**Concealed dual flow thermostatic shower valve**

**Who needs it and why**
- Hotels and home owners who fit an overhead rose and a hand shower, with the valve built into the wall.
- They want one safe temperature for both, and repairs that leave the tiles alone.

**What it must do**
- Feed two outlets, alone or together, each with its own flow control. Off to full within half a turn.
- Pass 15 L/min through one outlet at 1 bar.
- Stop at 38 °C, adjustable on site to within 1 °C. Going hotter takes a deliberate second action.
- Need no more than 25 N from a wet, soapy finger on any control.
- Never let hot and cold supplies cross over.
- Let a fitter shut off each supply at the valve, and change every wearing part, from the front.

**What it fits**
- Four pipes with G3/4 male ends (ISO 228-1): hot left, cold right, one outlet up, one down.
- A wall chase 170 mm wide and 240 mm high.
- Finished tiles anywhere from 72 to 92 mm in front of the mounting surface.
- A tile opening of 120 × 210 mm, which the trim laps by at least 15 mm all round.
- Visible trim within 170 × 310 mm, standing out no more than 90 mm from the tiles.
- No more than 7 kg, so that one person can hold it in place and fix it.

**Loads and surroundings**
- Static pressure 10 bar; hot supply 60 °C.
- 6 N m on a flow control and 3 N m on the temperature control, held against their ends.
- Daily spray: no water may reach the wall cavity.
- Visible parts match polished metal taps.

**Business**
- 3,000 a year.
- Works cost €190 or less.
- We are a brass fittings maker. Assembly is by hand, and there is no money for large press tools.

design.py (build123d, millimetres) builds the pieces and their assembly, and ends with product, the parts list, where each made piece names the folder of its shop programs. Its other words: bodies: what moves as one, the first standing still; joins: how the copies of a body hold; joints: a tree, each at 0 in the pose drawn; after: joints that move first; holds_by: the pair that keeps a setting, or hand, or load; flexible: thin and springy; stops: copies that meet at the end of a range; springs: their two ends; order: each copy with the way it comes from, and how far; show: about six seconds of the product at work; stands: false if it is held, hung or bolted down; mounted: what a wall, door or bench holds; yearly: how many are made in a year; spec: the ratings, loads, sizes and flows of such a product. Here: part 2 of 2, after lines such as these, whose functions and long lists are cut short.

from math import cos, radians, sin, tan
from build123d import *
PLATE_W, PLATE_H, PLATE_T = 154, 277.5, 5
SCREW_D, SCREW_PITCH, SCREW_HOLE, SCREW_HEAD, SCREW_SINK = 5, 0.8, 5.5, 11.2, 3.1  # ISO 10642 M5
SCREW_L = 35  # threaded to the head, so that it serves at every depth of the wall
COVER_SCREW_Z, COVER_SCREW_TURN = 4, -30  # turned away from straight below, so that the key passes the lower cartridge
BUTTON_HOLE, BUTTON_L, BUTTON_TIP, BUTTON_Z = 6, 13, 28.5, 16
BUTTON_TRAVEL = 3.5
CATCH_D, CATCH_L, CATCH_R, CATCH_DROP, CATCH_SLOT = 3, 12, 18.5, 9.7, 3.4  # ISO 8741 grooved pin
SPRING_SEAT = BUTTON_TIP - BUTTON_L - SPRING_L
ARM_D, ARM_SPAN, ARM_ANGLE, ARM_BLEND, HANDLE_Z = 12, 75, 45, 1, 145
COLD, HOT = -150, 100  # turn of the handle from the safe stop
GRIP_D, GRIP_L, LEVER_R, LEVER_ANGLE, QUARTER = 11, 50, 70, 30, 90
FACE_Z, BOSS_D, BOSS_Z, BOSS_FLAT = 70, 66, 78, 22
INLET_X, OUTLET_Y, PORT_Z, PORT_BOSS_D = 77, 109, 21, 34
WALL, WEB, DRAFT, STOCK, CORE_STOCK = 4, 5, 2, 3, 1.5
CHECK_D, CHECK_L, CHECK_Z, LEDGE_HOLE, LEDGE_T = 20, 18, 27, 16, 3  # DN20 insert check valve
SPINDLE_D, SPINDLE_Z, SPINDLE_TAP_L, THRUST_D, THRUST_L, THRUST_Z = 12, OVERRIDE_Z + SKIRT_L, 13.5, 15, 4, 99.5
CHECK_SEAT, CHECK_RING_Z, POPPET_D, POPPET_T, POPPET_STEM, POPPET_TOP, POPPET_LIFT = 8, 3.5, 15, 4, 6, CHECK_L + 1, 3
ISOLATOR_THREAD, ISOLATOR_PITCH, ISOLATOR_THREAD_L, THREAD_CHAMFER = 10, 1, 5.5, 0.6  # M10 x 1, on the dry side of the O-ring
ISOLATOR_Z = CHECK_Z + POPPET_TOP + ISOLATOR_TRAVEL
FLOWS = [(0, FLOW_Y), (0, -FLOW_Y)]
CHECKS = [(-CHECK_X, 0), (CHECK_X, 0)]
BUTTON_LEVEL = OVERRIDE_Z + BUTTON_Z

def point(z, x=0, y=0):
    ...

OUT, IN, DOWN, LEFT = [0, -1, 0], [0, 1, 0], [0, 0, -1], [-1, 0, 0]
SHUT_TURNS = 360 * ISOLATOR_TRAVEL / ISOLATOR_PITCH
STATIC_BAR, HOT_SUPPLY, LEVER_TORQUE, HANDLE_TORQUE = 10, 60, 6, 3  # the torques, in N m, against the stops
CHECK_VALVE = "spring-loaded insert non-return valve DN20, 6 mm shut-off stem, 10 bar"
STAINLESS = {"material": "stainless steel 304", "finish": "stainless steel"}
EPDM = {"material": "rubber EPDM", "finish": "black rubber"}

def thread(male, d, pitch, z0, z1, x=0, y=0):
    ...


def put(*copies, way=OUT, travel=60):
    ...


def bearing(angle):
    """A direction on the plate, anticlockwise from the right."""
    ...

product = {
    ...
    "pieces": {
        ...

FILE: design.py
        "Check cage": {"bought": CHECK_VALVE, "material": "acetal (POM)", "finish": "white plastic", "grams": 3},  # gripped by its O-ring
        "Check poppet": {"bought": CHECK_VALVE, "material": "acetal (POM)", "finish": "white plastic", "grams": 1},
        "Rear O-ring": {"bought": "ORING 23.5x2", **EPDM},
        "Middle O-ring": {"bought": "ORING 25.5x2", **EPDM},
        "Front O-ring": {"bought": "ORING 27.5x2", **EPDM},

        "Gland O-ring": {"bought": "ORING 19.5x2", **EPDM},
        "Check O-ring": {"bought": "ORING 17.5x1.5", **EPDM},
        "Screw O-ring": {"bought": "ORING 4.5x1.5", **EPDM},
        "Wiper ring": {"bought": "ORING 47x2", **EPDM},
        "Nose ring": {"bought": "ORING 23.5x1.5", **EPDM},
        "Snap ring": {"bought": "round wire snap ring for a 10 mm bore, DIN 7993 B10", "flexible": True, "grams": 0.1,
                      "material": "stainless spring steel 301", "finish": "stainless steel"},
        "Plate screw": {"bought": "fully threaded countersunk socket screw M5 x 35, head to ISO 10642", "grams": 6, **STAINLESS,
                        "threads": [thread(True, SCREW_D, SCREW_PITCH, -SCREW_SINK, -SCREW_L)]},
        "Adapter washer": {"bought": "ISO7089 M4", **STAINLESS},
        "Override screw": {"bought": "ISO4762 M4x25", **STAINLESS},  # with a locking patch on its thread
        "Adapter screw": {"bought": "ISO4762 M4x8", **STAINLESS},  # with a locking patch on its thread
        "Set screw": {"bought": "ISO4026 M3x4", **STAINLESS},
        "Handle screw": {"bought": "ISO4026 M3x3", **STAINLESS},
        "Catch pin": {"bought": "half-length grooved pin 3 x 12 to ISO 8741", "grams": 0.7, **STAINLESS},
    },
    "bodies": {
        "body": ["Body-1"],
        "temperature control": ["Mixer spindle-1", "Override-1", "Override screw-1", "Cross handle-1", "Handle screw-1", "Button spring-1"],
        "button": ["Button-1", "Catch pin-1"],
        **{f"{side} lever": [f"{piece}-{n}" for piece in ("Flow stem", "Stem seal", "Adapter", "Adapter washer", "Adapter screw",
                                                          "Lever hub", "Lever pin")]
           for n, side in ((1, "upper"), (2, "lower"))},
        **{f"{side} poppet": [f"Check poppet-{n}"] for n, side in ((1, "hot"), (2, "cold"))},
        **{f"{side} isolator": [f"Isolating screw-{n}", f"Screw O-ring-{n}"] for n, side in ((1, "hot"), (2, "cold"))},
    },
    "joins": [["Catch pin-1", "Button-1", "press"],
              *[[f"Adapter-{n}", f"Flow stem-{n}", "press"] for n in (1, 2)],
              *[[f"Lever hub-{n}", f"Adapter-{n}", "snap"] for n in (1, 2)]],
    "joints": [
        # only the turn past the safe stop at 0 needs the button; the friction of the cartridge's thread and seals holds the setting
        {"name": "temperature", "type": "hinge", "on": "body", "moves": "temperature control", "at": point(SPINDLE_Z), "axis": OUT,
         "range": [COLD, HOT], "after": {"press": BUTTON_TRAVEL}, "holds_by": ["Mixer housing-1", "Mixer spindle-1"]},
        {"name": "press", "type": "slide", "on": "temperature control", "moves": "button", "at": point(BUTTON_LEVEL, -CATCH_R),
         "axis": [1, 0, 0], "range": [0, BUTTON_TRAVEL]},
        *[{"name": f"{side} flow", "type": "hinge", "on": "body", "moves": f"{side} lever", "at": point(FACE_Z, *FLOWS[n - 1]), "axis": OUT,
           "range": [0, QUARTER], "holds_by": [f"Flow shell-{n}", f"Flow stem-{n}"]} for n, side in ((1, "upper"), (2, "lower"))],
        # the flow lifts each poppet, and the spring inside the valve shuts it
        *[{"name": f"{side} lift", "type": "slide", "on": "body", "moves": f"{side} poppet", "at": point(CHECK_Z + CHECK_L, *CHECKS[n - 1]),
           "axis": OUT, "range": [0, POPPET_LIFT], "holds_by": "load"} for n, side in ((1, "hot"), (2, "cold"))],
        *[{"name": f"{side} isolation", "type": "screw", "on": "body", "moves": f"{side} isolator", "at": point(ISOLATOR_Z, *CHECKS[n - 1]),
           "axis": IN, "pitch": ISOLATOR_PITCH, "range": [0, SHUT_TURNS]} for n, side in ((1, "hot"), (2, "cold"))],
    ],
    "stops": [
        *[{"joint": "temperature", "at": end, "between": ["Catch pin-1", "Temperature stop-1"]} for end in (COLD, HOT)],
        *[{"joint": "press", "at": end, "between": ["Catch pin-1", "Override-1"]} for end in (0, BUTTON_TRAVEL)],
        *[{"joint": f"{side} flow", "at": end, "between": [f"Flow stem-{n}", f"Flow shell-{n}"]}
          for n, side in ((1, "upper"), (2, "lower")) for end in (0, QUARTER)],
        *[{"joint": f"{side} lift", "at": end, "between": [f"Check poppet-{n}", f"Check cage-{n}"]}
          for n, side in ((1, "hot"), (2, "cold")) for end in (0, POPPET_LIFT)],
        *[{"joint": f"{side} isolation", "at": end, "between": [f"Isolating screw-{n}", f"{other}-{n}"]}
          for n, side in ((1, "hot"), (2, "cold")) for end, other in ((0, "Snap ring"), (SHUT_TURNS, "Valve cover"))],
    ],
    "springs": [{"copy": "Button spring-1", "from": ["temperature control", point(BUTTON_LEVEL, -SPRING_SEAT)],
                 "to": ["button", point(BUTTON_LEVEL, BUTTON_L - BUTTON_TIP)]}],

    "order": [
        {"put": ["Body-1"]},
        *[step for n in (1, 2) for step in (
            {"group": f"check valve {n}", "steps": [{"put": [f"Check cage-{n}", f"Check poppet-{n}"]}, put(f"Check O-ring-{n}", way=IN, travel=10)]},
            put(f"@check valve {n}"),
            {"group": f"isolator {n}", "steps": [{"put": [f"Isolating screw-{n}"]}, put(f"Screw O-ring-{n}", way=IN, travel=10)]},
            {"group": f"valve cover {n}", "steps": [{"put": [f"Valve cover-{n}"]}, put(f"Gland O-ring-{n}", way=IN, travel=25),
                                                    put(f"@isolator {n}", travel=30), put(f"Snap ring-{n}", travel=5)]},
            put(f"@valve cover {n}"),
            {"group": f"flow cartridge {n}", "steps": [{"put": [f"Flow shell-{n}", f"Flow stem-{n}", f"Stem seal-{n}", f"Seat seal-{n}"]},
                                                       put(f"Gland O-ring-{n + 2}", way=IN, travel=30)]},
            put(f"@flow cartridge {n}"), put(f"Adapter-{n}"), put(f"Adapter washer-{n}"), put(f"Adapter screw-{n}"))],
        {"group": "mixer", "steps": [{"put": ["Mixer housing-1", "Mixer spindle-1"]},
                                     *[put(f"{ring} O-ring-1", way=IN, travel=45) for ring in ("Front", "Middle", "Rear")]]},
        put("@mixer", travel=70), put("Keyed washer-1", travel=70), put("Locking nut-1", travel=70),
        {"group": "cover", "steps": [{"put": ["Cartridge cover-1"]}, put("Wiper ring-1", travel=10)]},
        put("@cover"), put("Set screw-1", way=bearing(COVER_SCREW_TURN - 90), travel=8),
        put("Gasket-1"), put("Facing plate-1"), put("Plate screw-1", "Plate screw-2"), put("Shroud-1", "Shroud-2", travel=80),
        put("Nose ring-1", "Nose ring-2", travel=30),
        *[step for n, half in ((1, 0), (2, 180)) for step in (
            {"group": f"lever {n}", "steps": [{"put": [f"Lever hub-{n}"]}, put(f"Lever pin-{n}", way=bearing(90 - LEVER_ANGLE + half), travel=15)]},
            put(f"@lever {n}", travel=30))],
        put("Temperature stop-1"),
        {"group": "override", "steps": [{"put": ["Override-1"]}, put("Button spring-1", way=LEFT, travel=25), put("Button-1", way=LEFT, travel=15),
                                        put("Catch pin-1", way=IN, travel=25)]},
        put("@override", travel=30), put("Override screw-1", travel=35), put("Cross handle-1", travel=20), put("Handle screw-1", way=DOWN, travel=8),
    ],
    "show": [
        {"move": {"upper flow": QUARTER, "hot lift": POPPET_LIFT, "cold lift": POPPET_LIFT}, "seconds": 1},
        {"move": {"temperature": -90}, "seconds": 0.8},
        {"move": {"temperature": 0}, "seconds": 0.8},
        {"move": {"press": BUTTON_TRAVEL}, "seconds": 0.4},
        {"move": {"temperature": HOT, "lower flow": QUARTER}, "seconds": 1},
        {"move": {"temperature": 0}, "seconds": 0.8},
        {"move": {"press": 0}, "seconds": 0.3},
        {"move": {"upper flow": 0, "lower flow": 0, "hot lift": 0, "cold lift": 0}, "seconds": 1},
    ],
    "stands": False,
    "mounted": ["Body-1", "Gasket-1"],  # the screws draw plate and gasket against the finished wall
    "spec": {
        "size": [PLATE_W, HANDLE_Z + ARM_D / 2, PLATE_H], "mates": [["Body-1", "G3/4"]],
        "loads": [{"in": "Body-1", "bar": STATIC_BAR}, {"joint": "temperature", "newton_metres": HANDLE_TORQUE},
                  *[{"joint": f"{side} flow", "newton_metres": LEVER_TORQUE} for side in ("upper", "lower")]],
        "hot": {"Mixer housing-1": HOT_SUPPLY, "Mixer spindle-1": HOT_SUPPLY},
        "flows": [{"of": "water", "bar": STATIC_BAR, "bore": 7, "in": point(PORT_Z, side * (INLET_X - WALL)), "out": point(PORT_Z, 0, way * (OUTLET_Y - WALL)),
                   "open": {f"{supply} lift": POPPET_LIFT, f"{outlet} flow": QUARTER}, "shut": {f"{supply} lift": POPPET_LIFT, f"{outlet} flow": 0}}
                  for supply, side in (("hot", -1), ("cold", 1)) for outlet, way in (("upper", 1), ("lower", -1))],
    },
}
